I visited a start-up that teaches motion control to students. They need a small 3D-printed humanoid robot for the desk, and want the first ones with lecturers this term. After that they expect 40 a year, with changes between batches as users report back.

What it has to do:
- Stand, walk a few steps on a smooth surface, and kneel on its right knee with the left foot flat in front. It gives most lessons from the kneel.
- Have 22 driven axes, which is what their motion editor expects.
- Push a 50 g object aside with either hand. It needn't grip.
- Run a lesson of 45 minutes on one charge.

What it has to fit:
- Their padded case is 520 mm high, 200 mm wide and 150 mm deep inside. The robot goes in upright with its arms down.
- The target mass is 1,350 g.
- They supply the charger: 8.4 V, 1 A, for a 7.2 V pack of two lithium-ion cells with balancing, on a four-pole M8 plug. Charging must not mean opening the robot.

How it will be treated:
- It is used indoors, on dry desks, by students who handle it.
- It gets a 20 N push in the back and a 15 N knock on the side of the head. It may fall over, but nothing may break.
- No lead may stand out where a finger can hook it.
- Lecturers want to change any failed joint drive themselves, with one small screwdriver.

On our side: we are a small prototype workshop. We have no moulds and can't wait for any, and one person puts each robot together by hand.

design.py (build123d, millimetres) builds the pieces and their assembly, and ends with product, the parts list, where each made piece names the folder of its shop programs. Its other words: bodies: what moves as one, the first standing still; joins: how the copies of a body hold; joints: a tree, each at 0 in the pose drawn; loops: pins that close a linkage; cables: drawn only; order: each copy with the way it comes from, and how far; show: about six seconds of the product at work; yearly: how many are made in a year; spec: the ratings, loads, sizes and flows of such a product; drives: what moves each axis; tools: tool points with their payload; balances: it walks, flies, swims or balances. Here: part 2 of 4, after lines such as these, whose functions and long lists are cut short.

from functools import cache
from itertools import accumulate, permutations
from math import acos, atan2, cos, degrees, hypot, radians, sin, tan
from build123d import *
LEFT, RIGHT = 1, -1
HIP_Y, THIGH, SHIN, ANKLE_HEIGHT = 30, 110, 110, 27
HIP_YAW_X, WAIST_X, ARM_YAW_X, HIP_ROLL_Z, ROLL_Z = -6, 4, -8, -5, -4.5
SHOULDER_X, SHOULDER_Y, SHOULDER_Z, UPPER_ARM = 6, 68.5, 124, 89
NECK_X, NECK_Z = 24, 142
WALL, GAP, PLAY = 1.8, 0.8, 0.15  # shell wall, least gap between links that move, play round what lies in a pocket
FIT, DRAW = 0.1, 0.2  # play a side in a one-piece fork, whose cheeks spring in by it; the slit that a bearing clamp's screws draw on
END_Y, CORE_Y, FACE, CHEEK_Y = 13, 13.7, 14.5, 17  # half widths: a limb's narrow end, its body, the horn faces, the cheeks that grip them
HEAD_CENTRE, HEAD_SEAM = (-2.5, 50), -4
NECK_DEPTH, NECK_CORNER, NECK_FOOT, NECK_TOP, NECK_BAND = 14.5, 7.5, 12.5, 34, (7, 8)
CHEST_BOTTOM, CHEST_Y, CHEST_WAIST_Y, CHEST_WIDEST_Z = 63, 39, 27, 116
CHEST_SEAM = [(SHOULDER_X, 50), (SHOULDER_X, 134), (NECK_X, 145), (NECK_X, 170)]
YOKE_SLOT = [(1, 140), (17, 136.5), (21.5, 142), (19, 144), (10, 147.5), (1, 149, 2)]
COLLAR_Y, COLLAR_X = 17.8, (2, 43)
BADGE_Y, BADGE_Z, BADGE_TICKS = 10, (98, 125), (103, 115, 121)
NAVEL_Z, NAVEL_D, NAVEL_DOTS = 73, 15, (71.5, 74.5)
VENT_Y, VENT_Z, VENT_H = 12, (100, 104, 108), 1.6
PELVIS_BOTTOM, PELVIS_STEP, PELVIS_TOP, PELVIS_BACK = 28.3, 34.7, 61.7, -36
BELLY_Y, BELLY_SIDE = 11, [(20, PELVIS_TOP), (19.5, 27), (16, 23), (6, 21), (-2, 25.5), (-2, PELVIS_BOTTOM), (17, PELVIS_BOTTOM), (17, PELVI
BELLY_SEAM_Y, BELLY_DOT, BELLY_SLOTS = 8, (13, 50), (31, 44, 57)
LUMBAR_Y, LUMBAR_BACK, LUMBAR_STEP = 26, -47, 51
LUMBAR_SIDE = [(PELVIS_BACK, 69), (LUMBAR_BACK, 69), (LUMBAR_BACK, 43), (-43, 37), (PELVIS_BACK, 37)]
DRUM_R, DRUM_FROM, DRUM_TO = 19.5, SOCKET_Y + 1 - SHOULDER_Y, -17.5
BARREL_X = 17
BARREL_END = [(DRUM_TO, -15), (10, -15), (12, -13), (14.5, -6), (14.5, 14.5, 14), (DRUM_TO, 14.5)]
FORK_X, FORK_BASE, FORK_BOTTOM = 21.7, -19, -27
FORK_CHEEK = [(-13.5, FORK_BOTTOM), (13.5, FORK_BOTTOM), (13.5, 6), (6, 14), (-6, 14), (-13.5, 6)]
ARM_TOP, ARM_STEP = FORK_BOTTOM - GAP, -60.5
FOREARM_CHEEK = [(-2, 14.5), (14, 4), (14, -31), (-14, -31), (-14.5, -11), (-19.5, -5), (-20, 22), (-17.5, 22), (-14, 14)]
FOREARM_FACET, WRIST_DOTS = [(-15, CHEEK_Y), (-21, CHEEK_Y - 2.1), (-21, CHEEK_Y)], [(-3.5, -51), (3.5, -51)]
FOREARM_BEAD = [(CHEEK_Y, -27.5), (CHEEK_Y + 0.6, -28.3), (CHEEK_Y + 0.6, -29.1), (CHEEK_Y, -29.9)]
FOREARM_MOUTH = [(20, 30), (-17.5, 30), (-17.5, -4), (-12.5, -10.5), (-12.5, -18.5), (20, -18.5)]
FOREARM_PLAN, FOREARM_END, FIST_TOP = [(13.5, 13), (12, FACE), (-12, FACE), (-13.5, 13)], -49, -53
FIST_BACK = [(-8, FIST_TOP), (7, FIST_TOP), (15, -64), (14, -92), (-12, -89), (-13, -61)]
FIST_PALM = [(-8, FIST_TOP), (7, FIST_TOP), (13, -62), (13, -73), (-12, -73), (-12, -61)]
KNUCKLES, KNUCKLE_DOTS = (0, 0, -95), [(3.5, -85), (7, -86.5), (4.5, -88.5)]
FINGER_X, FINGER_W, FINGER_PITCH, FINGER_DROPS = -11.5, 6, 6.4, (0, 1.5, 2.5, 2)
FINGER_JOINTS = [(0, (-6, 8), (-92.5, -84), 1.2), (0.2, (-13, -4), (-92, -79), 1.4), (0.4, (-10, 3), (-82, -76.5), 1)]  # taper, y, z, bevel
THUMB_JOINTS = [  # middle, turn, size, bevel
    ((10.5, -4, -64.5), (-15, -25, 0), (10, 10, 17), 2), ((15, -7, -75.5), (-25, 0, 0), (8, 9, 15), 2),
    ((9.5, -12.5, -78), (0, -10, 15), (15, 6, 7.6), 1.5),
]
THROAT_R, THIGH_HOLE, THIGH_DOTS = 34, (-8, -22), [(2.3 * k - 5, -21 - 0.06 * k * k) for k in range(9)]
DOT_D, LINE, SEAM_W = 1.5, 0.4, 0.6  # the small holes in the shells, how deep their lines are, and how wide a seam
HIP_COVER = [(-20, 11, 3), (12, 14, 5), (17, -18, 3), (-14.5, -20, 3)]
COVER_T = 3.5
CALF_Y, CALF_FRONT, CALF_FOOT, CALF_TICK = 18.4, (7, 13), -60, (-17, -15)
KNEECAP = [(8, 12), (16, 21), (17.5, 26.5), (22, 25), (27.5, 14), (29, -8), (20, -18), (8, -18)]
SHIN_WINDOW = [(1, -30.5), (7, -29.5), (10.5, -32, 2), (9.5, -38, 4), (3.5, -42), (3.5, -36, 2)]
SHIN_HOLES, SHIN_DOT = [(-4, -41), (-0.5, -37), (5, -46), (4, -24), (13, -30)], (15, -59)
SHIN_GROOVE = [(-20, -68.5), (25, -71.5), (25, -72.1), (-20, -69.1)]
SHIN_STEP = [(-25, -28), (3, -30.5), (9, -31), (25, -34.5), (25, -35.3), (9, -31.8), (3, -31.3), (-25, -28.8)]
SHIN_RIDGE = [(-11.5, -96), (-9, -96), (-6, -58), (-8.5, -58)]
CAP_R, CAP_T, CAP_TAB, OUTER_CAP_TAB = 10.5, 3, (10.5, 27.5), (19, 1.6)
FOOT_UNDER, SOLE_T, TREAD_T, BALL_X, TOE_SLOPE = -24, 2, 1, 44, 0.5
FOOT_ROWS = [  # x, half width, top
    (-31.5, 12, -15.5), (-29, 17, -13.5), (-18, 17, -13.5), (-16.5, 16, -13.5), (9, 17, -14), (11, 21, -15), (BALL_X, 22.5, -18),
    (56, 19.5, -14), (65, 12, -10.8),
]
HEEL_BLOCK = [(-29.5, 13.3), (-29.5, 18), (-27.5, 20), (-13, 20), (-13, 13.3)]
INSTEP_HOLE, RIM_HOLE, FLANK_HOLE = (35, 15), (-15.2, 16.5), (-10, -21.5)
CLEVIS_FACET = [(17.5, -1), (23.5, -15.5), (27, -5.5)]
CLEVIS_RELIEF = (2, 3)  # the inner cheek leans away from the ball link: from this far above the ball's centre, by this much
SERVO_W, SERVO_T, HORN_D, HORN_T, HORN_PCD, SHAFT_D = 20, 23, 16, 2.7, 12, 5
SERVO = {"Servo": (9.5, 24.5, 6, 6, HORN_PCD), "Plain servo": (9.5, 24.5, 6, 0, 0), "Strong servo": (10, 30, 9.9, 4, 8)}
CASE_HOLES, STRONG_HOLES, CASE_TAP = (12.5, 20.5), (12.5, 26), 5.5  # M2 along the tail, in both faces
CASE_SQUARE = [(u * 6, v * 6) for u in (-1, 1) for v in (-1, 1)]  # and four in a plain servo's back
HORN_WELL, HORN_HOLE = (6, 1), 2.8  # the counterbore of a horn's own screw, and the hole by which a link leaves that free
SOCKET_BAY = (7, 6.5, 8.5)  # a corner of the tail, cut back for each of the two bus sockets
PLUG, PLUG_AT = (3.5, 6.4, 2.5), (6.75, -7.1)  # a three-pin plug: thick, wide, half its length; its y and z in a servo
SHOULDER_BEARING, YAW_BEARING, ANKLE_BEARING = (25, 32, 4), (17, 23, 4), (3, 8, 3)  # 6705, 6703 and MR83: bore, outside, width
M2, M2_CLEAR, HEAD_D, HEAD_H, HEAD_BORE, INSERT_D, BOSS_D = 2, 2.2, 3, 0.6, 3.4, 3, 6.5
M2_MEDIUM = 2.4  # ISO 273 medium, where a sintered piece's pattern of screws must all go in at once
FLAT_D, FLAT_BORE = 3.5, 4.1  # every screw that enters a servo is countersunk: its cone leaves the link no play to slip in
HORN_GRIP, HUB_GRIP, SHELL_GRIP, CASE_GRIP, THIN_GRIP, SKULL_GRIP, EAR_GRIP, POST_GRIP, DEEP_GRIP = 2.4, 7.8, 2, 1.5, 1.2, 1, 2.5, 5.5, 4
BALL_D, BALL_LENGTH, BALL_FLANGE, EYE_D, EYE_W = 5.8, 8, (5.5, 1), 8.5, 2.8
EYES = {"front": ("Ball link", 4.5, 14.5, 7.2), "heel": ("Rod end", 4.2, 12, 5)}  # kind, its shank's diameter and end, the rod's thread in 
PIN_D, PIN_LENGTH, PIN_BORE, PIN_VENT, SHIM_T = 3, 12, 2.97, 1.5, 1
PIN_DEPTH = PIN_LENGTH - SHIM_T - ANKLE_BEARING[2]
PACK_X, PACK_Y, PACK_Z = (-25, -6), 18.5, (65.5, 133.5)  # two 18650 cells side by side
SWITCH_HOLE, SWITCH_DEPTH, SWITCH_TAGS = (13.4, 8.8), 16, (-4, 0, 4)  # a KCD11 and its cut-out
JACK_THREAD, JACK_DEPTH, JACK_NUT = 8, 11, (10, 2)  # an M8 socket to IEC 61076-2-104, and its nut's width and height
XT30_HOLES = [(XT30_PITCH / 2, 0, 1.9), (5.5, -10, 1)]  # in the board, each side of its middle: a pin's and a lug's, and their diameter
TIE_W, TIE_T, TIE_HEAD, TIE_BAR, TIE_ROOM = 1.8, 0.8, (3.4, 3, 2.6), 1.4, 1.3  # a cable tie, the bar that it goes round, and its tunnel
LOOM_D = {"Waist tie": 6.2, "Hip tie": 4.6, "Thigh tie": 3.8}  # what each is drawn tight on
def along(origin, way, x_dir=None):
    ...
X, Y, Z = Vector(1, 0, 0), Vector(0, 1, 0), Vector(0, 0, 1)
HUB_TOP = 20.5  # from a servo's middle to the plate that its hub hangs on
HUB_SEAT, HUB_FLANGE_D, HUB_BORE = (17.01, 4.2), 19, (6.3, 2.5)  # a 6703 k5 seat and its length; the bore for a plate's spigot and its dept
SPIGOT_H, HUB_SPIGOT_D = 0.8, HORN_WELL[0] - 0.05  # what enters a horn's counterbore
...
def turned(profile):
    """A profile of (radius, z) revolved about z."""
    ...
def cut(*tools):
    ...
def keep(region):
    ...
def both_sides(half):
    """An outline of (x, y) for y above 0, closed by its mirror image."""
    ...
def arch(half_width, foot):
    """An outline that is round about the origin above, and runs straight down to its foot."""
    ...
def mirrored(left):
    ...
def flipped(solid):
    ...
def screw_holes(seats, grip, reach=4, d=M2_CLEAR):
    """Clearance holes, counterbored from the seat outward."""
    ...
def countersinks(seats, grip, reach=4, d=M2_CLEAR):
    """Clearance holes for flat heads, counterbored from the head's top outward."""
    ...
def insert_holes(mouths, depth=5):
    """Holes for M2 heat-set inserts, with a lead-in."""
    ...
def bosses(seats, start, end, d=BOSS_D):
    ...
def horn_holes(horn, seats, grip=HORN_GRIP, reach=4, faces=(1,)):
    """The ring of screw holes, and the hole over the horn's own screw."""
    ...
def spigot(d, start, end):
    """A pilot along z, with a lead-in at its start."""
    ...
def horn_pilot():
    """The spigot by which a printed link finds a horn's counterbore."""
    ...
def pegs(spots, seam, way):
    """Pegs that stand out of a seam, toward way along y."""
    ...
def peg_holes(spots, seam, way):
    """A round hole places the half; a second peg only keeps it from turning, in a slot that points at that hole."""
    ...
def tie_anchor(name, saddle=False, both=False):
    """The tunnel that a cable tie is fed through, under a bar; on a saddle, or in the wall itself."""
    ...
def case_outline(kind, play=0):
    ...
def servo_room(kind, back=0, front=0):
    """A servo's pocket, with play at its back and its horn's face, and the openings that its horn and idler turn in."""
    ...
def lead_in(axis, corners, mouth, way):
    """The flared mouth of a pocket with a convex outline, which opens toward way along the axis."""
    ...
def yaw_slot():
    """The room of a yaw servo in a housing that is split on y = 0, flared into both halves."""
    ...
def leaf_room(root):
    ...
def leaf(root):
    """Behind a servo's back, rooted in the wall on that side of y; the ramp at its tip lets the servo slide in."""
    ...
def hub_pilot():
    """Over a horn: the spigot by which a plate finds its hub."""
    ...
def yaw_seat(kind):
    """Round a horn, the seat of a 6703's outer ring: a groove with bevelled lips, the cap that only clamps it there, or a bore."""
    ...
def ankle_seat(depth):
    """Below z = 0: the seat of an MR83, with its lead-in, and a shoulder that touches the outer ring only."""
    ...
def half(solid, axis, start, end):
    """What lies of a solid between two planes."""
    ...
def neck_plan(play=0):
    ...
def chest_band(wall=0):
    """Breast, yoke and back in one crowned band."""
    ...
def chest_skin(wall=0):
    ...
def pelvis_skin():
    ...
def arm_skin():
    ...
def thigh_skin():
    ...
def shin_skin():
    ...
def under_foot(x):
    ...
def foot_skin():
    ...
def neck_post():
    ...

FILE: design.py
def make_neck_front():
    with BuildPart() as neck:
        add(half(neck_post(), "x", HEAD_SEAM, 30))
        cut(slab("z", both_sides([(NECK_DEPTH - WALL, CORE_Y - WALL, 5.7), (2.5, CORE_Y - WALL, 1)]), 26.5, NECK_TOP))  # hollows
        cut(slab("z", both_sides([(NECK_DEPTH - WALL, 8.5, 2), (SERVO_W / 2, 8.5)]), 2, SERVO["Servo"][1]))
        insert_holes(sunk(NECK_HALF_SCREWS))
        countersinks(NECK_CASE_SCREWS, CASE_GRIP)
    return neck.part


def make_neck_back():
    with BuildPart() as neck:
        add(half(neck_post(), "x", -30, HEAD_SEAM))
        add(slab("x", [(-7, NECK_TOP), (7, NECK_TOP), (7, 41.5, 2), (-7, 41.5, 2)], -NECK_DEPTH, SHELL_GRIP - NECK_DEPTH))
        cut(slab("z", neck_plan(1), *NECK_BAND) - slab("z", neck_plan(-LINE), *NECK_BAND))
        screw_holes(NECK_HALF_SCREWS, SHELL_GRIP, 10)
        screw_holes(NAPE_SCREWS, SHELL_GRIP)
    return neck.part


# ---------------------------------------------------------------- trunk
def floor_plan(play=0):
    return both_sides([(15 + play, 10 + play, 3), (SHOULDER_X + 1.5 + play, CRADLE_Y + play, 3), (PACK_X[0] - 1.8 - play, CRADLE_Y + play, CRADLE_R)])


@cache
def chest_wall():
    back, front = COLLAR_X
    with BuildPart() as shell:
        add(chest_skin())
        cut(chest_skin(WALL))
        cut(slab("z", both_sides([(front, COLLAR_Y, 11), (back, COLLAR_Y, 2)]), 136, 170), slab("z", floor_plan(0.3), 60, 67))
        cut(slab("z", both_sides([(front + 1.5, COLLAR_Y - 1, 11), (back + 1, COLLAR_Y - 1)]), 137.2, 170))  # blunts the collar's lip
        cut(rod("y", (SHOULDER_X, SHOULDER_Z), COLLAR_D + 1, -40, 40))
        cut(slab("y", YOKE_SLOT, -40, 40))  # ways of the arms' leads, open to the seam
    return shell.part


def seam_side(x):
    return slab("y", CHEST_SEAM + [(x, 170), (x, 50)], -50, 50)


def make_chest_shell():
    low, high = BADGE_Z
    with BuildPart() as badge:
        add(block((25, 60), (-BADGE_Y, BADGE_Y), BADGE_Z))
        cut(block((25, 60), (1.3 - BADGE_Y, BADGE_Y - 1.3), (low + 1.3, high)))
        add([block((25, 60), (-3, 3), (z, z + 0.7)) for z in BADGE_TICKS])
        cut(chest_band(0.8))
    with BuildPart() as navel:
        add(slab(
            "x",
            [(-NAVEL_D / 2, 60), (NAVEL_D / 2, 60), (NAVEL_D / 2, NAVEL_Z + NAVEL_D / 2, 7.4), (-NAVEL_D / 2, NAVEL_Z + NAVEL_D / 2, 7.4)],
            10,
            50,
        ))
        cut(rod("x", (0, NAVEL_Z), NAVEL_D - 4, 10, 50), chest_band(0.9))
    with BuildPart() as shell:
        add(chest_wall())
        keep(seam_side(70))
        add([boss & chest_skin(WALL / 2) for boss in bosses(sunk(TRUNK_SCREWS, TRUNK_GRIP), -60, 0)])
        insert_holes(sunk(TRUNK_SCREWS, TRUNK_GRIP), 5.5)
        cut(badge.part, navel.part, *(rod("x", (0, z), 1, 10, 50) for z in NAVEL_DOTS))
    return shell.part


def make_back_shell():
    with BuildPart() as shell:
        add(chest_wall())
        keep(seam_side(-70))
        cut(block((NECK_X - SEAM_W, NECK_X), (-50, 50), (CHEST_SEAM[2][1], 170)) - chest_band(LINE))
        add([boss & chest_skin(WALL / 2) for boss in bosses(TRUNK_SCREWS, -SHELL_GRIP, 50)])
        # a rib that keeps the pack down, and the two arms' bights apart
        add(block((-40, -12), (-1.5, 1.5), (PACK_Z[1] + PLAY, PACK_Z[1] + 8)) & chest_skin(WALL / 2))
        screw_holes(TRUNK_SCREWS, SHELL_GRIP, 50, M2_MEDIUM)
        cut(slab("x", [(-CHEST_WAIST_Y + WALL, 62), (CHEST_WAIST_Y - WALL, 62), (28.5, 78.5), (-28.5, 78.5)], -40, -4))  # way of the leads to the pelvis
        cut(*(block((-60, -37), (-VENT_Y, VENT_Y), (z, z + VENT_H)) for z in VENT_Z))
    return shell.part


def make_chest_frame():
    back, front = PACK_X[0] - PLAY, PACK_X[1] + PLAY
    case = SHOULDER_CASE.origin
    low, high = case.Z - SERVO["Plain servo"][1] - PLAY, case.Z + SERVO["Plain servo"][0] + PLAY
    x0, x1, stop, mouth = SPINE_X[1], case.X + SERVO_W / 2 + PLAY, case.Y - SERVO_T / 2 - 2 * FIT, PLATE_AT.origin.Y
    with BuildPart() as frame:
        add(slab("z", floor_plan(), *FRAME_FLOOR))
        add(WAIST * hub_pilot())
        # the pack's cradle
        bay = both_sides([(front, PACK_Y + PLAY), (back, PACK_Y + PLAY, CRADLE_R - 1.65)])
        add(slab("z", both_sides([(SPINE_X[1], CRADLE_Y), (PACK_X[0] - 1.8, CRADLE_Y, CRADLE_R)]), FRAME_FLOOR[1], CRADLE_TOP))
        add(bosses(sunk(LOGIC_SCREWS, BOARD_T), -11, 0, 5.6))
        cut(slab("z", bay, PACK_Z[0], CRADLE_TOP), lead_in("z", bay, CRADLE_TOP, 1))
        cut(
            block((back + 7, front - 3), (-30, 30), (79, 114)), block((back - 5, back + 3), (-11, 11), (79, 114)),
            block((front - 1, 0), (-11, 11), (68, 94)),
        )
        tie_anchor("chest", saddle=True, both=True)
        add([slab("y", [(x0, FRAME_FLOOR[1]), (6, FRAME_FLOOR[1]), (x1, low - 8), (x1, low), (x0, low)], y - 0.9, y + 0.9) for y in (-16.5, 16.5)])
        cut(slab("y", [(-1, 76, 2), (5, 76, 2), (12, 90, 2), (12, 95, 2), (-1, 95, 2)], -20, 20))
        # the shoulder servos' pockets, and the ears that the shells clamp
        add(block((SPINE_X[0], x1 + 1.7), (-mouth, mouth), (low - 1.7, high + 1.7)))
        posts = sunk(PLATE_SCREWS, PLATE_T) + [along(sided(seat.origin, RIGHT), -Y) for seat in sunk(PLATE_SCREWS, PLATE_T)]
        add(bosses(posts, -5.5, 0, 6))
        reach, z = PLATE_HOLES[0][1], case.Z + PLATE_HOLES[0][0]
        rear, fore = case.X - reach, case.X + reach
        arm = [(rear, mouth), (rear, mouth - 5.5), (x0, mouth - 10), (x1, mouth - 10), (fore, mouth - 5.5), (fore, mouth)]
        add([slab("z", [(x, way * y) for x, y in arm], z - 2.3, high + 1.7) for way in (1, -1)])
        add([
            slab("x", [(way * 19, z0), (way * 27.5, z0), (way * 27.5, z1, 3), (way * 19, z1)], *SPINE_X)
            for way in (1, -1)
            for z0, z1 in ((78.5, 85.5), (high, 143.5))
        ])
        pocket = [(x0, low), (x1, low), (x1, high), (x0, high)]
        for way in (1, -1):
            cut(slab("y", pocket, *sorted((way * stop, way * 30))), lead_in("y", pocket, way * mouth, way))
        insert_holes(posts, 4.7)
        # the chimney, which a plug passes, and the slot that the pack's leads slide down
        cut(block((x0 + 2, x1 - 3), (-stop, stop), (low - 3, high + 3)), block((x0, x1), (-15, 15), (low - 3, low + 8)))
        cut(block((front - 1, x0 + 3), (-PACK_SLOT, PACK_SLOT), (90, high + 3)))
        cut(block((x1 - 3, x1 + 2), (-8, 8), (low - 3, low + 8)))  # room for the pack's socket, behind the power board
        # the neck's lugs
        lug = [
            (x1, 118), (x1 + 3, 125), (NECK_X + 9, NECK_Z - 8, 7), (NECK_X + 9, NECK_Z + 8.5, 8), (NECK_X - 9, NECK_Z + 8.5, 8),
            (NECK_X - 9, high + 1), (x1, high + 1),
        ]
        add([slab("y", lug, *sorted((way * (FACE + FIT), way * CHEEK_Y)), bevel=(0.4, 0.4)) for way in (1, -1)])
        cut(rod("y", (NECK_X, NECK_Z), 2 * (NECK_FOOT + 2), -FACE - FIT, FACE + FIT))
        horn_holes(NECK_HORN, NECK_SCREWS[0] + NECK_SCREWS[1], faces=(1, -1), reach=1)
        # posts for the boards
        add(bosses(sunk(POWER_SCREWS, BOARD_T), -3.5, 0, 5.6))
        insert_holes(sunk(POWER_SCREWS + LOGIC_SCREWS, BOARD_T), 4.5)
        horn_holes(WAIST, WAIST_SCREWS, HUB_GRIP)
        cut(*bosses(WAIST_SCREWS, 1, 80, FLAT_BORE))  # the driver's way
        screw_holes(TRUNK_SCREWS, TRUNK_GRIP, d=M2_MEDIUM)
    return frame.part


@cache
def pelvis_body():
    with BuildPart() as left:
        add([HIP_YAW_CASE * room for room in (yaw_slot(), yaw_seat("groove"), leaf_room(1))])
    with BuildPart() as body:
        add(pelvis_skin())
        cut(left.part, flipped(left.part))
    return body.part


def make_pelvis_core():
    plan = [(WAIST_X + x, *rest) for x, *rest in case_outline("Plain servo", PLAY)]
    with BuildPart() as core:
        add(half(pelvis_body(), "y", -HIP_Y, HIP_Y))
        cut(slab("z", plan, PELVIS_BOTTOM, WAIST.origin.Z + SERVO_T / 2), lead_in("z", plan, PELVIS_BOTTOM, -1), WAIST * yaw_seat("bore"))
        add([HIP_YAW_CASE * leaf(1), flipped(HIP_YAW_CASE * leaf(1))])
        countersinks(HIP_YAW_CASE_SCREWS + [along(sided(seat.origin, RIGHT), Z) for seat in HIP_YAW_CASE_SCREWS], CASE_GRIP)
        # The bay is open above, for the leads that cross the waist; the hip yaw servos are plugged in from its shelves
        cut(block((-40, BAY_X), (-BAY_Y, BAY_Y), (BAY_Z, 70)), block((-31.6, BAY_X), (-YAW_WALL_Y, YAW_WALL_Y), (BAY_Z, 70)))
        cut(block((-40, BAY_X), (-LUMBAR_Y, LUMBAR_Y), (SHELF_Z, 70)), block((BAY_X - 1, -20), (-10, 10), (BAY_Z, 44)))
        cut(slab("z", both_sides(YAW_LEAD_WAY), SHELF_Z, PELVIS_TOP - WALL), slab("y", WAIST_LEAD_RAMP, 3, 10))
        tie_anchor("pelvis", both=True)
        # hollows between the servos, open below, and over the waist servo's tail
        for way in (1, -1):
            cut(block((-17.5, 1.5), (way * 12, way * (HIP_Y - 13.2)), (PELVIS_BOTTOM, 53)))
            cut(slab("y", PELVIS_HOLLOW, *sorted((way * 11.8, way * YAW_WALL_Y))))
        cut(slab("z", both_sides([(-10, 10, 1), (BAY_X + WALL, 10, 1)]), WAIST.origin.Z + SERVO_T / 2 + WALL, 70))
        cut(RETAINER_AT * block((-13, 15), (-18, 18), (0, 2)))
        insert_holes(sunk(RETAINER_SCREWS, RETAINER_T))
        cut(*(rod("x", (way * BELLY_DOT[0], BELLY_DOT[1]), DOT_D, 12.5, 17) for way in (1, -1)))
        countersinks(WAIST_CASE_SCREWS, CASE_GRIP, 8)
        for way in (1, -1):
            peg_holes(PELVIS_PEGS, way * HIP_Y, -way)
        insert_holes(sunk(LUMBAR_SCREWS), 4.3)
        insert_holes(sunk(PELVIS_SCREWS) + [along(sided(mouth.origin, RIGHT), -Y) for mouth in sunk(PELVIS_SCREWS)])
    return core.part


@cache
def make_pelvis_side_left():
    with BuildPart() as side:
        add(half(pelvis_body(), "y", HIP_Y, 60))
        cut(block((-40, 20), (HIP_Y, HIP_Y + DRAW), (PELVIS_BOTTOM, PELVIS_STEP + 4)), HIP_YAW_CASE * yaw_seat("cap"))
        cut(slab("z", both_sides(YAW_LEAD_WAY), SHELF_Z, PELVIS_TOP - WALL))
        add(pegs(PELVIS_PEGS, HIP_Y, -1))
        screw_holes(PELVIS_SCREWS, SHELL_GRIP, 15, M2_MEDIUM)
    return side.part


def make_belly_plate():
    with BuildPart() as plate:
        add(slab("y", BELLY_SIDE, -BELLY_Y, BELLY_Y, bevel=(0.8, 0.8)))
        cut(*(block((BELLY_SIDE[1][0] - LINE, 25), (y - 0.4, y + 0.4), (30, PELVIS_TOP)) for y in (-BELLY_SEAM_Y, BELLY_SEAM_Y)))
        cut(*(block((17.8, 18.7), (way * (BELLY_Y - 0.8), way * BELLY_Y), (z, z + 3.5)) for way in (1, -1) for z in BELLY_SLOTS))
        # shuts the waist servo in
        add(slab("z", [(WAIST_X + x, *rest) for x, *rest in case_outline("Plain servo")], PELVIS_BOTTOM, WAIST.origin.Z - SERVO_T / 2))
        cut(slab("z", both_sides([(12, 8.2, 4), (1, 8.2, 1)]), PELVIS_BOTTOM - 2, WAIST.origin.Z))
        cut(slab("y", BELLY_HOLLOW, WALL - BELLY_Y, BELLY_Y - WALL))
        countersinks(BELLY_SCREWS, CASE_GRIP)
    return plate.part

def make_lumbar_cover():
    long, wide = SWITCH_HOLE
    with BuildPart() as cover:
        add(slab("y", LUMBAR_SIDE, -LUMBAR_Y, LUMBAR_Y, bevel=(2, 2)))
        cut(*(block((LUMBAR_BACK, PELVIS_BACK), (way * (LUMBAR_Y - 0.8), way * LUMBAR_Y), (30, LUMBAR_STEP)) for way in (1, -1)))
        cut(slab("y", LUMBAR_ROOM, WALL + 1 - LUMBAR_Y, LUMBAR_Y - WALL - 1))
        add([boss & slab("y", LUMBAR_SIDE, 1 - LUMBAR_Y, LUMBAR_Y - 1, bevel=(1, 1)) for boss in bosses(LUMBAR_SCREWS, -SHELL_GRIP, 8, 6)])
        screw_holes(LUMBAR_SCREWS, SHELL_GRIP, 12)
        cut(slab("z", both_sides([(PELVIS_BACK, 19.5), (LUMBAR_BACK + WALL, 19.5, 3)]), 35, 43.6))  # open below, for the legs' leads
        # ribs on which it lies on its back, clear of the rocker and the socket
        guard = [(-11, 0), (11, 0), (8, GUARD_H, 1.5), (-8, GUARD_H, 1.5)]
        add([along((LUMBAR_BACK, y, SWITCH.origin.Z + 5.5), -X, Z) * slab("y", guard, -1.2, 1.2) for y in (-15, 15)])
        cut(SWITCH * block((-long / 2, long / 2), (-wide / 2, wide / 2), (-3, 1)), JACK * rod("z", (0, 0), JACK_THREAD + 0.4, -3, 1))
    return cover.part


# ---------------------------------------------------------------- arms
def make_shoulder_drum():
    tail_end, inside, (thick, wide) = -SERVO["Servo"][1], DRUM_SCREWS[0].origin.Y, (SERVO_T / 2 + FIT, SERVO_W / 2 + PLAY)
    pocket, (x, y, z) = both_sides([(thick, wide), (-thick, wide)]), DRUM_TONGUE
    with BuildPart() as drum:
        add(rod("y", (0, 0), 2 * DRUM_R, DRUM_FROM, DRUM_TO))
        fillet(drum.edges().sort_by(Axis.Y)[-1], 3)
        cut(rod("y", (0, 0), 2 * (DRUM_R - WALL), inside, DRUM_TO - 2.5))
        cut(rod("y", (0, 0), COLLAR_D + 2 * GAP, DRUM_FROM, DRUM_FLOOR))  # its skirt hides the bearing
        add(along((0, DRUM_FLOOR, 0), Y) * spigot(HUB_BORE[0] - 2 * PLAY, -2, 0))
        # ribs that box in the roll servo's tail, and the tongues that are screwed to both its faces
        add([block((way * 8.5, way * 17.7), (inside, DRUM_TO - 1), (-3.5, 3.5)) for way in (1, -1)])
        cut(*(block((-9, 9), (inside, DRUM_TO - 3), (way * 10, way * 22)) for way in (1, -1)))  # windows for the leads
        add(block((1, x), (tail_end - 1, DRUM_TO - 1), (-wide - WALL, wide + WALL)))
        cut(slab("y", pocket, tail_end - FIT, DRUM_TO), block((0, thick), (tail_end - 2, tail_end), (-wide, wide)) & block((0, 8.5), (-50, 0), (-20, 20)))
        cut(lead_in("y", pocket, DRUM_TO, 1))
        tongue = [(thick, DRUM_TO - 1), (x, DRUM_TO - 1), (x, y), (thick + 0.5, y), (thick, y - 0.5)]
        add([slab("z", [(way * u, v) for u, v in tongue], -z, z) for way in (1, -1)])
        cut(*(block((-9, 0), (DRUM_TO - 4, DRUM_TO), (way * 10, way * 15)) for way in (1, -1)))
        horn_holes(DRUM_HORN, DRUM_SCREWS, POST_GRIP)
        countersinks(DRUM_CASE_SCREWS, DEEP_GRIP, 8)
        cut(rod("x", (-CASE_HOLES[0], 0), M2_CLEAR, -x, x))
    return drum.part


def make_shoulder_barrel():
    top, thick, (x, y, z) = SERVO_W / 2 + PLAY, SERVO_T / 2 + FIT, DRUM_TONGUE
    pocket = [(DRUM_TO - 1, -16), (9.5 + PLAY, -16), (9.5 + PLAY, top, 6), (DRUM_TO - 1, top)]
    with BuildPart() as barrel:
        add(slab("x", BARREL_END, -BARREL_X, BARREL_X, bevel=(0.5, 0.5)))
        cut(slab("x", pocket, -thick, thick), slab("x", arch(PAD_R + GAP, -16), -20, 20))
        cut(block((-x - FIT, x + FIT), (DRUM_TO - 1, 0), (-16, z + PLAY)))  # over the drum's tongues
        cut(lead_in("z", [(u * (x + FIT), v) for u, v in ((-1, DRUM_TO - 1), (1, DRUM_TO - 1), (1, 0), (-1, 0))], BARREL_END[0][1], -1))
        cut(block((-9.5, 9.5), (DRUM_TO + 2, 0), (0, 12.7)))
        countersinks(BARREL_SCREWS[0] + BARREL_SCREWS[1], DEEP_GRIP)
    return barrel.part


def yaw_window(x, half_width, z, radius):
    """The way of the arm's lead, wrapped round the yaw bearing: the fork's and the arm's still overlap at a quarter turn."""
    with BuildPart() as window:
        add(slab("z", both_sides([(x[1], half_width, 1), (x[0], half_width)]), *z))
        cut(rod("z", (ARM_YAW_X, 0), 2 * radius, *z))
    return window.part


def make_shoulder_fork():
    inside, pad = BARREL_X + GAP, FACE + FIT
    with BuildPart() as fork:
        add(slab("x", FORK_CHEEK, -FORK_X, FORK_X, bevel=(1.2, 1.2)))
        cut(block((-inside, inside), (-20, 20), (FORK_BASE, 20)))
        add([
            SHOULDER_ROLL * turned([
                (0, way * pad), (PAD_R - 0.5, way * pad), (PAD_R, way * (pad + 0.5)), (PAD_R, way * inside), (0, way * inside),
            ])
            for way in (1, -1)
        ])
        add(ARM_YAW * hub_pilot())
        horn_holes(SHOULDER_ROLL, FORK_SCREWS[0] + FORK_SCREWS[1], reach=6, faces=(1, -1))
        horn_holes(ARM_YAW, ARM_YAW_SCREWS, HUB_GRIP, 9)
        cut(yaw_window((-1, 15.5), 11.6, (FORK_BOTTOM - 1, FORK_BASE + 1), 11))
    return fork.part


@cache
def arm_body():
    with BuildPart() as body:
        add(arm_skin())
        cut(*(ARM_YAW * room for room in (yaw_slot(), yaw_seat("groove"), leaf_room(-1))), ELBOW * servo_room("Servo"))
        cut(yaw_window((-1.5, 11), 12.1, (-34, ARM_TOP), YAW_BEARING[1] / 2 + 1.6))
        # way of the lead, down to the yaw servo
        cut(block((5.5, 11), (-12.1, 12.1), (-37, -33)), block((6, 15.5), (-12.5, -9), (-58, -35.5)))
        cut(slab("y", ELBOW_WAY, -10, 10))  # and on to the elbow servo
    return body.part


@cache
def make_upper_arm_outer_left():
    with BuildPart() as arm:
        add(half(arm_body(), "y", 0, 20))
        countersinks(ELBOW_CASE_SCREWS[0], CASE_GRIP)
        add(ARM_YAW * leaf(-1))
        countersinks(ARM_YAW_CASE_SCREWS, CASE_GRIP, 0.5)
        peg_holes(ARM_PEGS, 0, 1)
        insert_holes(sunk(ARM_SCREWS))
    return arm.part


@cache
def make_upper_arm_inner_left():
    with BuildPart() as arm:
        add(half(arm_body(), "y", -20, 0))
        cut(block((-30, 30), (-DRAW, 0), (ARM_TOP - 18, ARM_TOP)), ARM_YAW * yaw_seat("cap"))
        add(pegs(ARM_PEGS, 0, 1))
        countersinks(ELBOW_CASE_SCREWS[1], CASE_GRIP)
        screw_holes(ARM_SCREWS, SHELL_GRIP, 13, M2_MEDIUM)
    return arm.part


def make_forearm():
    with BuildPart() as forearm:
        add(slab("y", FOREARM_CHEEK, -CHEEK_Y, CHEEK_Y, bevel=(1.1, 1.1)))
        add(slab("z", both_sides(FOREARM_PLAN), FOREARM_END, -31, bevel=(0.8, 0)))
        add(slab("z", both_sides([(8, 7, 2), (-8, 7, 2)]), FIST_TOP, FOREARM_END))
        add(slab("z", both_sides([(PEG_X, PEG_Y), (-PEG_X, PEG_Y)]), PEG_END, FIST_TOP, bevel=(0.6, 0)))
        for way in (1, -1):
            cut(slab("z", [(x, way * y) for x, y in FOREARM_FACET], -12, 23))
            add(slab("x", [(way * y, z) for y, z in FOREARM_BEAD], -12.5, 12.5))
            cut(*(rod("y", dot, DOT_D, *sorted((way * 5.5, way * 7))) for dot in WRIST_DOTS))
        gap = FACE + FIT
        cut(slab("y", FOREARM_MOUTH, -gap, gap), block((-12, 12), (-gap, gap), (-29, -15)))
        cut(slab("x", [(-gap, 9), (gap, 9), (gap + 0.6, 15), (-gap - 0.6, 15)], -12, 15))  # lead-in for horn and idler
        cut(slab("z", both_sides([(11.7, 12.7, 2), (-11.7, 12.7, 2)]), FOREARM_END + WALL, -28))
        horn_holes(HINGE, ELBOW_SCREWS[0] + ELBOW_SCREWS[1], faces=(1, -1))
        cut(*(rod("y", (seat.origin.X, seat.origin.Z), INSERT_D, -PEG_Y, PEG_Y) for seat in FIST_SCREWS))
    return forearm.part


@cache
def make_fist_left():
    bore = [(PEG_X + PLAY, PEG_Y), (PEG_X + PLAY, -PEG_Y - 2 * PLAY), (-PEG_X - PLAY, -PEG_Y - 2 * PLAY), (-PEG_X - PLAY, PEG_Y)]
    with BuildPart() as fist:
        add(slab("y", FIST_BACK, 2, 12, bevel=(0, 2)))
        add(slab("y", FIST_PALM, -8, 2, bevel=(2, 0)))
        for taper, y, z, bevel in FINGER_JOINTS:
            joint = block((taper, FINGER_W - taper), y, z, bevel)
            with Locations(*((FINGER_X + FINGER_PITCH * k, 0, -drop) for k, drop in enumerate(FINGER_DROPS))):
                add(joint)
        for middle, turn, size, bevel in THUMB_JOINTS:
            add(Location(middle, turn) * block(*((-side / 2, side / 2) for side in size), bevel))
        cut(slab("z", bore, PEG_END - 2, FIST_TOP), lead_in("z", bore, FIST_TOP, 1))
        cut(block((-9.5, 10), (-4, 10), (-71, PEG_END - 1.5)), block((-9.5, 10), (4, 10), (-84, -70)))
        screw_holes(FIST_SCREWS, SHELL_GRIP, 8)
        cut(*(rod("x", dot, DOT_D, 13.3, 16) for dot in KNUCKLE_DOTS))
    return fist.part


# ---------------------------------------------------------------- legs
@cache
def make_hip_bracket_left():
    top, wide, plate = SERVO["Strong servo"][1] + PLAY, SERVO_W / 2 + PLAY, HIP_YAW.origin.Z - HUB_TOP
    back, front = (HIP_ROLL.origin.X + way * (SERVO_T / 2 + FIT) for way in (-1, 1))
    behind, ahead, under = back + FIT - CASE_GRIP, front - FIT + CASE_GRIP, plate - 3
    side = [(behind, 7), (back - 1, -3), (ahead, -3), (ahead, top + WALL), (back, top + WALL), (behind, top)]
    pocket = both_sides([(front, wide), (back, wide)])
    with BuildPart() as bracket:
        add(LEANED * slab("y", side, -wide - 1.6, wide + 1.6, bevel=(0.9, 0.9)))
        add(slab("z", both_sides([(HIP_YAW_X + 10, 10, 9.5), (front - 4, 10, 3)]), under, plate))
        add([slab("y", HIP_RIB, -9.5, -0.5), block((front, -9), (-wide - 0.7, 0.5), (14.5, under))])
        cut(block((behind - 1, 0), (-20, 20), (plate, plate + 5)))
        add(HIP_YAW * hub_pilot())
        cut(LEANED * slab("z", pocket, -5, top), LEANED * lead_in("z", pocket, -3, -1))
        cut(LEANED * slab("x", arch(HORN_SLOT, -5), behind - 1, ahead + 0.1))
        cut(LEANED * block((behind - 1, back + 9), (-13, -3.5), (top - SOCKET_BAY[0], top + 5)))  # open over the inboard socket
        cut(LEANED * slab("x", [(wide, 14), (wide + 2, 12), (wide + 2, 28), (wide - 2, 28), (wide - 2, 16)], front - 5.5, ahead + 1))  # room for the hip cover
        tie_anchor("bracket", saddle=True)
        horn_holes(HIP_YAW_HORN, HIP_YAW_SCREWS, HUB_GRIP, 15)
        countersinks(HIP_ROLL_CASE_SCREWS[0] + HIP_ROLL_CASE_SCREWS[1], CASE_GRIP)
    return bracket.part


def make_hip_block():
    nose, tail_end = SERVO["Strong servo"][:2]
    wide, thick, idler = SERVO_W / 2 + PLAY, SERVO_T / 2 + FIT, HIP_PLATE - 2 * FACE
    # Cradle and pocket are drawn on the pitch servo, which slides in from the front; a gusset fills the angle behind it.
    top, bottom, slant = nose + WALL, -tail_end - WALL, radians(HIP_SERVO_SLANT)
    heel = HIP_PITCH.to_local_coords(HEEL_POINT)
    crown = (top, heel.Y + (top - heel.X) * tan(slant), 9)
    cradle = [crown, (top, 4), (HORN_SLOT, wide), (bottom, wide, 1.5), (bottom, -wide - WALL, 5), (heel.X, heel.Y)]
    pocket = [(nose + PLAY, -wide, 10), (nose + PLAY, 4.5), (top, 4.5), (top, 15), (-tail_end - PLAY, 15), (-tail_end - PLAY, -wide, 1)]
    ramp = [(wide - 2, -thick), (wide, -thick - 0.4), (wide, thick + 0.4), (wide - 2, thick)]
    root, end = HIP_HEEL[0], idler - STRAP_END_T
    strap = [
        (root + 1, STRAP_TOP + 1.5), (root, STRAP_TOP + 1.5), (root - 1.5, STRAP_TOP), (idler - FIT, STRAP_TOP, 2), (idler - FIT, 0), (end, 0),
        (end, STRAP_UNDER + 1.5, 4), (root, STRAP_UNDER), (root + 1, STRAP_UNDER + 1),
    ]
    with BuildPart() as hip:
        add(HIP_PITCH * slab("z", cradle, -CORE_Y, CORE_Y, bevel=(0.5, 0.5)))
        with Locations((0, 0, HIP_ROLL_Z)):
            add([slab("y", strap, -STRAP_Y, STRAP_Y), along((idler, 0, 0), -X) * spigot(HORN_D, FIT, STRAP_END_T)])
        cut(HIP_PITCH * slab("z", pocket, -thick, thick), HIP_PITCH * slab("x", ramp, -tail_end, 0))
        cut(HIP_PITCH * slab("z", [(u, -v, *radius) for u, v, *radius in arch(HORN_SLOT, -15)], -FACE, FACE))
        cut(*(slab("y", GUSSET_POCKET, *sorted((way * GUSSET_WEB / 2, way * FACE))) for way in (1, -1)))
        # windows to the pitch servo's rear socket, and the ties' tunnels, for a left or a right leg
        cut(block(*LEAD_WINDOW), flipped(block(*LEAD_WINDOW)))
        for name in BLOCK_TIES:
            tie_anchor(name, both=True)
        horn_holes(HIP_ROLL_HORN, HIP_ROLL_SCREWS[0] + HIP_ROLL_SCREWS[1], reach=12, faces=(1, -1))
        countersinks(HIP_PITCH_CASE_SCREWS[0] + HIP_PITCH_CASE_SCREWS[1], CASE_GRIP)
    return hip.part


@cache
def thigh_body():
    with BuildPart() as room:
        add(slab("y", THIGH_ROOM, -FACE, FACE))
        keep(slab("x", THIGH_ROOM_FRONT, -30, 30))
    with BuildPart() as body:
        add(thigh_skin())
        cut(rod("y", (0, 0), 2 * THROAT_R, -FACE, FACE), room.part, block((-14, 14), (-FACE, FACE), (-40, -25)), KNEE * servo_room("Strong servo"))
        # Every way of a lead is open to the seam: the loom is laid in, and the inner half goes on over it
        cut(*(block((way * 3.8, way * 9.5), (-10.5, 0), (-82, -77)) for way in (1, -1)))
        cut(rod("y", (0, 0), 2 * (THROAT_R + LEAD_NOTCH), -FACE, THROAT_Y))  # the leads pass here, over the hip block's end
        add(rod("y", THROAT_BEAD, 2 * BEAD_R, 0, FACE + 0.5))  # and bend round this bead, or round the screw's boss
        cut(slab("y", KNEE_DUCT, KNEE_DUCT_Y[0], 0), block((-4, 2), KNEE_DUCT_Y, (-THIGH - 15, -THIGH - 11)))  # round the servo, out to the shin
        add(rod("y", (THIGH_SCREWS[0].origin.X, THIGH_SCREWS[0].origin.Z), BOSS_D, -FACE - 0.5, FACE + 0.5))
        add([rod("y", at, PEG_BOSS_D + more, -2, PEG_H + 1.5) for at, more in zip(THIGH_PEGS, (0, PEG_SLOT))])
        add(HINGE * horn_pilot())
        horn_holes(HINGE, LEG_HINGE_SCREWS[0] + LEG_HINGE_SCREWS[1], faces=(1, -1))
        countersinks(KNEE_CASE_SCREWS[0] + KNEE_CASE_SCREWS[1], CASE_GRIP)
    return body.part


@cache
def make_thigh_outer_left():
    with BuildPart() as thigh:
        add(half(thigh_body(), "y", 0, 30))
        add(bosses(sunk(COVER_SCREWS, THIN_GRIP), -1, 0, 5))
        insert_holes(sunk(COVER_SCREWS, THIN_GRIP), 3)
        screw_holes(THIGH_SCREWS, SHELL_GRIP, 16, M2_MEDIUM)
        tie_anchor("thigh", saddle=True)
        peg_holes(THIGH_PEGS, 0, 1)
        cut(rod("y", THIGH_HOLE, DOT_D, FACE, CHEEK_Y))
    return thigh.part


@cache
def make_thigh_inner_left():
    with BuildPart() as thigh:
        add(half(thigh_body(), "y", -30, 0))
        insert_holes(sunk(THIGH_SCREWS), 18)
        add(pegs(THIGH_PEGS, 0, 1))
        cut(*(rod("y", dot, DOT_D, -CHEEK_Y, 1 - CHEEK_Y) for dot in THIGH_DOTS))
    return thigh.part


@cache
def make_hip_cover_left():
    with BuildPart() as cover:
        add(slab("y", HIP_COVER, CHEEK_Y, CHEEK_Y + COVER_T, bevel=(0, 1.5)))
        cut(slab("y", COVER_RECESS, CHEEK_Y, CHEEK_Y + COVER_T - WALL))
        cut(*bosses(sunk(COVER_SCREWS, THIN_GRIP), -1, 0, 5.3))
        screw_holes(COVER_SCREWS, THIN_GRIP)
    return cover.part


@cache
def shin_body():
    _, outside, width = ANKLE_BEARING
    with BuildPart() as body:
        add(shin_skin())
        for way, cap in CAPS.items():
            add(cap * rod("z", (0, 0), 2 * CAP_R - 0.4, -width, 0))  # a whole boss round the inserts, under the cap
            # the seat of an MR83, which enters from the inside
            cut(cap * turned([(0, -width), (outside / 2 + BLIND_LEAD, -width), (outside / 2, BLIND_LEAD - width), (outside / 2, 0), (0, 0)]))
            insert_holes([cap * mouth for mouth in sunk(CAP_SCREWS, THIN_GRIP)], width)
        add(HINGE * horn_pilot())
        horn_holes(HINGE, LEG_HINGE_SCREWS[0] + LEG_HINGE_SCREWS[1], faces=(1, -1))
    return body.part


@cache
def make_shin_inner_left():
    front, heel = (LINKAGE[name][0].origin for name in ("front", "heel"))
    foot = FACE - STANDOFF_LENGTH
    with BuildPart() as shin:
        add(half(shin_body(), "y", -30, -FACE + 0.5))
        cut(slab("y", KNEECAP, -FACE, 0))
        cut(slab("y", CALF_RECESS, WALL - 0.2 - CALF_Y, -FACE))  # the thigh folds in here
        # ribs beside the heel servo
        add([block((heel.X + way * (SERVO_W / 2 + PLAY), heel.X + way * 11.6), (-FACE, -12), (heel.Z - 17, heel.Z + 3)) for way in (1, -1)])
        add(rod("y", STANDOFF, BOSS_D, -FACE, foot))
        insert_holes([along((STANDOFF[0], foot, STANDOFF[1]), Y)], 4.8)
        countersinks(FRONT_CASE_SCREWS, CASE_GRIP, d=M2_MEDIUM)
        countersinks(HEEL_CASE_SCREWS[1], CASE_GRIP)
        cut(rod("y", (front.X, front.Z), 2.4, -20, -FACE))
        cut(block((-30, CALF_TICK[0]), (-CALF_Y, LINE - CALF_Y), (CALF_TICK[1], CALF_TICK[1] + SEAM_W)))
    return shin.part


@cache
def make_shin_outer_left():
    seat = HEEL_CASE_SCREWS[0][0]
    with BuildPart() as shin:
        add(half(shin_body(), "y", 0, 30))
        add(half(shin_skin(), "y", -FACE, 0))  # the kneecap
        add(bosses([seat], -POST_GRIP, 1.5))
        countersinks([seat], POST_GRIP)
        screw_holes(STANDOFF_SCREWS, CASE_GRIP)
        cut(slab("y", SHIN_WINDOW, FACE, CHEEK_Y))
        cut(*(rod("y", at, M2_CLEAR, FACE, CHEEK_Y) for at in SHIN_HOLES), rod("y", SHIN_DOT, 1, CHEEK_Y - 1, CHEEK_Y))
        cut(*(slab("y", line, CHEEK_Y - LINE, CHEEK_Y) for line in (SHIN_GROOVE, SHIN_STEP)))
        add(slab("y", SHIN_RIDGE, CHEEK_Y - LINE, CHEEK_Y + 0.6, bevel=(0, 0.5)))
    return shin.part


def cap_holes():
    cut(rod("z", (0, 0), LUG_BORE, 0, 0.5), rod("z", (0, 0), 2.8, 0, CAP_T))  # a cap bears on the outer ring only
    screw_holes(CAP_SCREWS, THIN_GRIP, d=M2_MEDIUM)


def make_ankle_cap():
    wide, top = CAP_TAB
    corner = CAP_R / sin(radians(45))
    pear = [(corner, 0, CAP_R - 0.5), (wide / 2, CAP_R, 3), (wide / 2, top, 3.5)]
    with BuildPart() as cap:
        add(slab("z", [(0, -corner, CAP_R), *pear, *((-x, *rest) for x, *rest in reversed(pear))], 0, CAP_T, bevel=(0, 1.2)))
        cap_holes()
    return cap.part


def make_outer_ankle_cap():
    (wide, _), (top, thick) = CAP_TAB, OUTER_CAP_TAB
    with BuildPart() as cap:
        Cylinder(CAP_R, CAP_T, align=(Align.CENTER, Align.CENTER, Align.MIN))
        chamfer(cap.edges().sort_by(Axis.Z)[-1], 1.2)
        add(slab("z", [(-wide / 2, 0), (wide / 2, 0), (wide / 2, top, 2), (-wide / 2, top, 2)], 0, thick, bevel=(0, 0.6)))
        cap_holes()
    return cap.part

@cache
def make_foot_left():
    (front, y, low), (heel, heel_y, heel_z) = LINKAGE["front"][2], LINKAGE["heel"][2]
    inboard, outboard, post, root = y - BALL_LENGTH / 2, y + BALL_LENGTH / 2, -LUG_X, WELL_FLOOR - 2
    near, far, top = front - CLEVIS_R, front + CLEVIS_R, ROLL_Z + 5
    with BuildPart() as foot:
        add([foot_skin(), slab("z", HEEL_BLOCK, FOOT_UNDER, FOOT_ROWS[1][2])])
        cut(slab("z", both_sides([(post, CROSS_Y + 0.3), (-28, CROSS_Y + 0.3, 3)]), WELL_FLOOR, 0))  # the well that the ankle rolls in
        cut(slab("y", RIM_DIP, -25, 25))
        for plan in (HEEL_HOLLOW, [(x, -y, r) for x, y, r in HEEL_HOLLOW], both_sides(ARCH_HOLLOW), both_sides(INSTEP_HOLLOW)):
            cut(slab("z", plan, FOOT_UNDER, root - 0.2))
        cut(slab("y", TOE_HOLLOW, -9.5, 9.5))
        # the front bearing's post, the front rod's clevis and the heel rod's ear
        add([block((post, post + LUG_T), (-LUG_R, LUG_R), (root, ROLL_Z)), rod("x", (0, ROLL_Z), 2 * LUG_R, post, post + LUG_T)])
        add(slab("y", [(16, root), (16, top), (18, top), (far, low + 2.5, 3), (far, root)], LUG_R - 1.5, inboard - FIT, bevel=(0.5, 0.9)))
        cut(slab("x", [(inboard - FIT, low + CLEVIS_RELIEF[0]), (inboard - FIT, top), (inboard - FIT - CLEVIS_RELIEF[1], top)], post, far))
        add(slab("y", CLEVIS_FACET, LUG_R - 2, LUG_R - 1.5))
        add(slab("y", [(near, root), (near, low + CLEVIS_R, 4), (far, low + CLEVIS_R, 4), (far, root)], outboard + FIT, outboard + 3, bevel=(0.3, 0.5)))
        ear = [(heel - 5, root + 1), (heel - 4.5, heel_z + 3.3, 3.5), (heel + 4.5, heel_z + 3.3, 3.5), (heel + 5, root + 1)]
        face = heel_y + BALL_LENGTH / 2
        cut(rod("y", (heel, heel_z), EYE_D + 3, heel_y - 3, face))  # the rim, under the heel rod's eye
        add(slab("y", ear, face, face + HEEL_EAR_T))
        cut(rod("z", INSTEP_HOLE, DOT_D, root - 0.5, 0), rod("z", RIM_HOLE, DOT_D, root + 2, 0), rod("y", FLANK_HOLE, DOT_D, 13, 20))
        cut(along((post, 0, ROLL_Z), -X) * ankle_seat(ANKLE_BEARING[2] + 0.4))
        screw_holes(CLEVIS_SCREWS, EAR_GRIP)
        screw_holes([HEEL_SCREW], HEEL_EAR_T)
        screw_holes(LUG_SCREWS, SHELL_GRIP, 6)
        insert_holes(sunk(SOLE_SCREWS, THIN_GRIP), 4.2)
    return foot.part


def make_sole():
    with BuildPart() as sole:
        loft(
            [
                outline("x", x, [(0.6 - y, under_foot(x) - SOLE_T), (y - 0.6, under_foot(x) - SOLE_T), (y, under_foot(x)), (-y, under_foot(x))])
                for x, y, _ in FOOT_ROWS
            ],
            ruled=True,
        )
        screw_holes(SOLE_SCREWS, THIN_GRIP, d=M2_MEDIUM)
    return sole.part


def tread_pad(name, screws=()):
    start, end, first, last = TREADS[name]
    with BuildPart() as tread:
        extrude(outline("z", 0, both_sides([(end, last, 3), (start, first, 3)])), TREAD_T)
        for seat in screws:  # the sole comes off with its treads on
            cut(rod("z", (seat.origin.X, seat.origin.Y), 4, 0, TREAD_T))
    return tread.part


def make_yaw_hub():
    """It stands on a servo's horn, at z = 0, and carries the inner ring of a 6703."""
    (seat, length), height = HUB_SEAT, HUB_TOP - FACE
    with BuildPart() as hub:
        Cylinder(seat / 2, length, align=(Align.CENTER, Align.CENTER, Align.MIN))
        chamfer(hub.edges().sort_by(Axis.Z)[0], SEAT_LEAD)
        add(rod("z", (0, 0), HUB_FLANGE_D, length, height))
        add(spigot(HUB_SPIGOT_D, -SPIGOT_H, 0))
        with Locations((0, 0, height)):
            CounterBoreHole(HORN_HOLE / 2, HUB_BORE[0] / 2, HUB_BORE[1])
            with PolarLocations(HORN_PCD / 2, 6):
                Hole(M2_CLEAR / 2)
    return hub.part


def make_shoulder_hub():
    """It is cupped over a servo's horn, whose face lies on z = 0, and carries the inner ring of a 6705."""
    (flange, thick), (cup, depth) = SHOULDER_HUB_FLANGE, SHOULDER_HUB_CUP
    top = SHOULDER_BEARING[2] - depth + thick
    with BuildPart() as hub:
        add(spigot(SHOULDER_HUB_SEAT, -depth, top - thick))
        add(rod("z", (0, 0), flange, top - thick, top))
        cut(turned([(0, 0), (cup / 2, 0), (cup / 2, SEAT_LEAD - depth), (cup / 2 + SEAT_LEAD, -depth), (0, -depth)]))
        with Locations((0, 0, top)):
            Hole(HUB_BORE[0] / 2)
            with PolarLocations(HORN_PCD / 2, 6):
                Hole(M2_CLEAR / 2)
    return hub.part


def make_shoulder_plate():
    top, r = SHOULDER_RING_AT + SHOULDER_BEARING[2], COLLAR_BORE / 2
    seat = [(COLLAR_STEP_D / 2, PLATE_T), (COLLAR_STEP_D / 2, SHOULDER_RING_AT), (r, SHOULDER_RING_AT), (r, top - SEAT_LEAD), (r + SEAT_LEAD, top)]
    with BuildPart() as plate:
        extrude(outline("z", 0, both_sides(SHOULDER_PLATE)), PLATE_T)
        with Locations((0, 0, PLATE_T)):
            Hole(HORN_SLOT)
            with Locations(*PLATE_HOLES, *((-at, 0) for at in CASE_HOLES)):
                CounterSinkHole(M2_CLEAR / 2, FLAT_D / 2, counter_sink_angle=90)
        add(turned([*seat, (COLLAR_D / 2, top), (COLLAR_D / 2, PLATE_T)]))
    return plate.part


def make_waist_retainer():
    with BuildPart() as plate:
        extrude(outline("z", 0, both_sides(RETAINER)), RETAINER_T)
        with Locations((0, 0, RETAINER_T)):
            Hole(RETAINER_BORE / 2)
            with Locations(*RETAINER_HOLES):
                CounterSinkHole(M2_CLEAR / 2, FLAT_D / 2, counter_sink_angle=90)
    return plate.part


def make_crank():
    with BuildPart() as crank:
        with BuildSketch():
            lean = acos((CRANK_HUB_R - CRANK_TIP_R) / CRANK)
            with BuildLine():
                hub, tip = [(x + r * cos(lean), r * sin(lean)) for x, r in ((0, CRANK_HUB_R), (CRANK, CRANK_TIP_R))]
                Line(hub, tip)
                ThreePointArc(tip, (CRANK + CRANK_TIP_R, 0), (tip[0], -tip[1]))
                Line((tip[0], -tip[1]), (hub[0], -hub[1]))
                ThreePointArc((hub[0], -hub[1]), (-CRANK_HUB_R, 0), hub)
            make_face()
        extrude(amount=CRANK_T)
        with PolarLocations(HORN_PCD / 2, CRANK_HOLES), Locations((0, 0, CRANK_T)):
            CounterSinkHole(M2_CLEAR / 2, FLAT_BORE / 2, counter_sink_angle=90)
        with Locations((CRANK, 0, CRANK_T)):
            Hole(M2_CLEAR / 2)
        with Locations((0, 0, CRANK_T)):
            Hole(2.5)
    return crank.part


def make_ankle_lug():
    """Its bearing face lies on z = 0, and its foot toward -y."""
    foot = WELL_FLOOR - ROLL_Z
    with BuildPart() as lug:
        with BuildSketch():
            Circle(LUG_R)
            Rectangle(2 * LUG_R, -foot, align=(Align.CENTER, Align.MAX))
        extrude(amount=-LUG_T)
        cut(ankle_seat(LUG_T))
        cut(*(rod("y", (seat.origin.Y, -LUG_T / 2), d, foot, foot + depth) for seat in LUG_SCREWS for d, depth in ((M2, LUG_TAP), LUG_DRILL)))
    return lug.part


def cross_side():
    low, high = CROSS_Z
    front = [(CROSS_X - CROSS_BEVEL, low), (CROSS_X, low + CROSS_BEVEL), (CROSS_X, high - CROSS_BEVEL), (CROSS_X - CROSS_BEVEL, high)]
    return front + [(-x, z) for x, z in reversed(front)]


def make_ankle_cross():
    r = PIN_BORE / 2
    bore = turned([(0, -PIN_DEPTH), (r, -PIN_DEPTH), (r, -SEAT_LEAD), (r + SEAT_LEAD, 0), (0, 0)])
    with BuildPart() as cross:
        add(slab("y", cross_side(), -CROSS_Y, CROSS_Y))
        # reamed tight for ISO 2338 pins, which are pressed down to the floor; a vent runs on through
        cut(*(mouth * bore for mouth in PIN_MOUTHS))
        cut(rod("x", (0, ROLL_Z), PIN_VENT, -CROSS_X, CROSS_X), rod("y", (0, 0), PIN_VENT, -CROSS_Y, CROSS_Y))
        cut(rod("y", CROSS_HOLE, M2, -CROSS_Y, CROSS_Y))
    return cross.part


def rod_half(name):
    """Half a push rod, as (radius, z) from its middle to the end of its thread."""
    *_, shank_end, threaded = EYES[name]
    shoulder, (relief, relief_w) = LINKAGE[name][3] / 2 - shank_end, ROD_RELIEF
    d, neck_length = RODS[name]
    neck, end, taper = shoulder - neck_length, shoulder + threaded, (d - ROD_NECK_D) / 2
    return [
        (d / 2, neck - taper), (ROD_NECK_D / 2, neck), (ROD_NECK_D / 2, shoulder), (relief / 2, shoulder),
        (relief / 2, shoulder + relief_w), (ROD_THREAD / 2, shoulder + relief_w), (ROD_THREAD / 2, end - 0.4), (ROD_THREAD / 2 - 0.4, end),
        (0, end),
    ]


def rod_groove(name):
    r, end = rod_half(name)[0]
    start = end - ROD_COLLAR - ROD_RELIEF[1]
    return [(r, start), (r - LINE, start), (r - LINE, end - ROD_COLLAR), (r, end - ROD_COLLAR)] if name == "front" else []


def push_rod(name):
    run = rod_half(name)
    with BuildPart() as bar:
        revolve(outline("y", 0, rod_groove(name) + run + [(r, -z) for r, z in reversed(run)]), Axis.Z)
    return bar.part


def bare_board(size, holes):
    with BuildPart() as board:
        with BuildSketch():
            RectangleRounded(*size, BOARD_CORNER)
            with Locations(*holes):
                Circle(M2_CLEAR / 2, mode=Mode.SUBTRACT)
        extrude(amount=BOARD_T)
    return board.part


def make_heel_tread():
    return tread_pad("Heel tread", SOLE_SCREWS[:2])


def make_ball_tread():
    return tread_pad("Ball tread", SOLE_SCREWS[2:])


def make_toe_tread():
    return tread_pad("Toe tread")


def make_front_rod():
    return push_rod("front")


def make_heel_rod():
    return push_rod("heel")


def make_power_board():
    with BuildPart() as board:
        add(bare_board(POWER_SIZE, POWER_HOLES))
        cut(*(rod("z", (way * x, POWER_SOCKETS["pack"][1] + y), d, 0, BOARD_T) for x, y, d in XT30_HOLES for way in (1, -1)))
    return board.part


def make_controller_board():
    return bare_board(LOGIC_SIZE, LOGIC_HOLES)


def make_pelvis_side_right():
    return mirrored(make_pelvis_side_left())


def make_upper_arm_outer_right():
    return mirrored(make_upper_arm_outer_left())


def make_upper_arm_inner_right():
    return mirrored(make_upper_arm_inner_left())


def make_fist_right():
    return mirrored(make_fist_left())


def make_hip_bracket_right():
    return mirrored(make_hip_bracket_left())


def make_thigh_outer_right():
    return mirrored(make_thigh_outer_left())


def make_thigh_inner_right():
    return mirrored(make_thigh_inner_left())


def make_hip_cover_right():
    return mirrored(make_hip_cover_left())


def make_shin_outer_right():
    return mirrored(make_shin_outer_left())


def make_shin_inner_right():
    return mirrored(make_shin_inner_left())


def make_foot_right():
    return mirrored(make_foot_left())


# ---------------------------------------------------------------- bought parts
def case_taps(kind):
    """The M2 holes of a servo's case: x, y and the face."""
    along_tail = STRONG_HOLES if kind == "Strong servo" else CASE_HOLES
    return [(-at, 0, face) for at in along_tail for face in (1, -1)] + [(*at, -1) for at in CASE_SQUARE] * (kind == "Plain servo")


def output_taps(kind):
    return [(*at, 1) for at in circle_of(6, HORN_PCD)] + [(*at, -1) for at in circle_of(*SERVO[kind][3:])]


def socket(case, way, kind="Servo"):
    """The mouth of one of a servo's two bus sockets: z outward, x toward its keyway."""
    return along(case.from_local_coords((SOCKET_BAY[0] - SERVO[kind][1], way * PLUG_AT[0], PLUG_AT[1])), -case.x_dir, case.y_dir * -way)


@cache
def make_bus_plug(tight=0.04):
    thick, wide, deep = PLUG
    with BuildPart() as plug:
        Box(thick, wide + tight, 2 * deep)
        with Locations((thick / 2, 0, 0)):
            Box(1.6, 2, 2 * deep)
    return plug.part


def make_tie(kind):
    """Drawn tight round a bar below z = 0 and the leads above it, with its tail cut off."""
    r, (long, wide, high) = LOOM_D[kind] / 2, TIE_HEAD

    def loop(out):
        low, side = -TIE_BAR - out, r + out
        corner = (out,) if out else ()
        return [(-side, low, *corner), (side, low, *corner), (side, 2 * r + out, side - 0.1), (-side, 2 * r + out, side - 0.1)]

    with BuildPart() as tie:
        add([slab("x", loop(TIE_T), -TIE_W / 2, TIE_W / 2), block((-long / 2, long / 2), (-r - wide, -r), (0.1, high))])
        cut(slab("x", loop(0), -TIE_W, TIE_W))
    return tie.part


def make_servo_case(kind):
    long, wide, deep = SOCKET_BAY
    end, back = -SERVO[kind][1], -SERVO_T / 2
    with BuildPart() as case:
        add(slab("z", case_outline(kind), back, -back, bevel=(0.4, 0.4)))
        cut(rod("z", (0, 0), SHAFT_D + 0.1, back if SERVO[kind][3] else -7.2, -back))
        for way in (1, -1):
            cut(block((end - 1, end + long), (way * (SERVO_W / 2 - wide), way * 11), (back - 1, back + deep)))
            cut(socket(Plane.XY, way, kind) * make_bus_plug(tight=0))
        cut(*(rod("z", (x, y), M2, *sorted((face * -back, face * (-back - CASE_TAP)))) for x, y, face in case_taps(kind)))
    return case.part


def make_servo_output(kind):
    faces = (1, -1) if SERVO[kind][3] else (1,)
    with BuildPart() as output:
        add(rod("z", (0, 0), SHAFT_D, -FACE if SERVO[kind][3] else -7, FACE))
        for face in faces:
            add(turned([
                (0, face * (FACE - HORN_T)), (HORN_D / 2, face * (FACE - HORN_T)), (HORN_D / 2, face * (FACE - 0.3)),
                (HORN_D / 2 - 0.3, face * FACE), (0, face * FACE),
            ]))
        cut(*(rod("z", (x, y), M2, *sorted((face * FACE, face * (FACE - HORN_T)))) for x, y, face in output_taps(kind)))
        cut(rod("z", (0, 0), HORN_WELL[0], FACE - HORN_WELL[1], FACE))
    return output.part


def make_ring(bearing, outer):
    bore, outside, width = bearing
    middle = (bore + outside) / 4
    with BuildPart() as race:
        add(rod("z", (0, 0), outside if outer else 2 * middle - 0.1, 0, width))
        cut(rod("z", (0, 0), 2 * middle if outer else bore, 0, width))
    return race.part


def make_screw(length):
    with BuildPart() as screw:
        add(turned([
            (0, -length), (0.75, -length), (M2 / 2, 0.25 - length), (M2 / 2, 0), (HEAD_D / 2, 0), (HEAD_D / 2, 0.35),
            (HEAD_D / 2 - 0.4, HEAD_H), (0, HEAD_H),
        ]))
        cut(block((-0.8, 0.8), (-0.2, 0.2), (0.1, 1)), block((-0.2, 0.2), (-0.8, 0.8), (0.1, 1)))
    return screw.part


def make_flat_screw(length):
    """Its length is over the head, whose top lies on z = 0."""
    with BuildPart() as screw:
        add(turned([(0, -length), (0.75, -length), (M2 / 2, 0.25 - length), (M2 / 2, (M2 - FLAT_D) / 2), (FLAT_D / 2, 0), (0, 0)]))
        cut(block((-0.9, 0.9), (-0.2, 0.2), (-0.6, 1)), block((-0.2, 0.2), (-0.9, 0.9), (-0.6, 1)))
    return screw.part


def make_heel_screw():
    with BuildPart() as screw:
        add(turned([(0, -8), (0.75, -8), (M2 / 2, -7.75), (M2 / 2, 0), (2, 0), (2, 0.7), (1.2, 1.6), (0, 1.6)]))
        cut(block((-1, 1), (-0.25, 0.25), (0.6, 2)), block((-0.25, 0.25), (-1, 1), (0.6, 2)))
    return screw.part
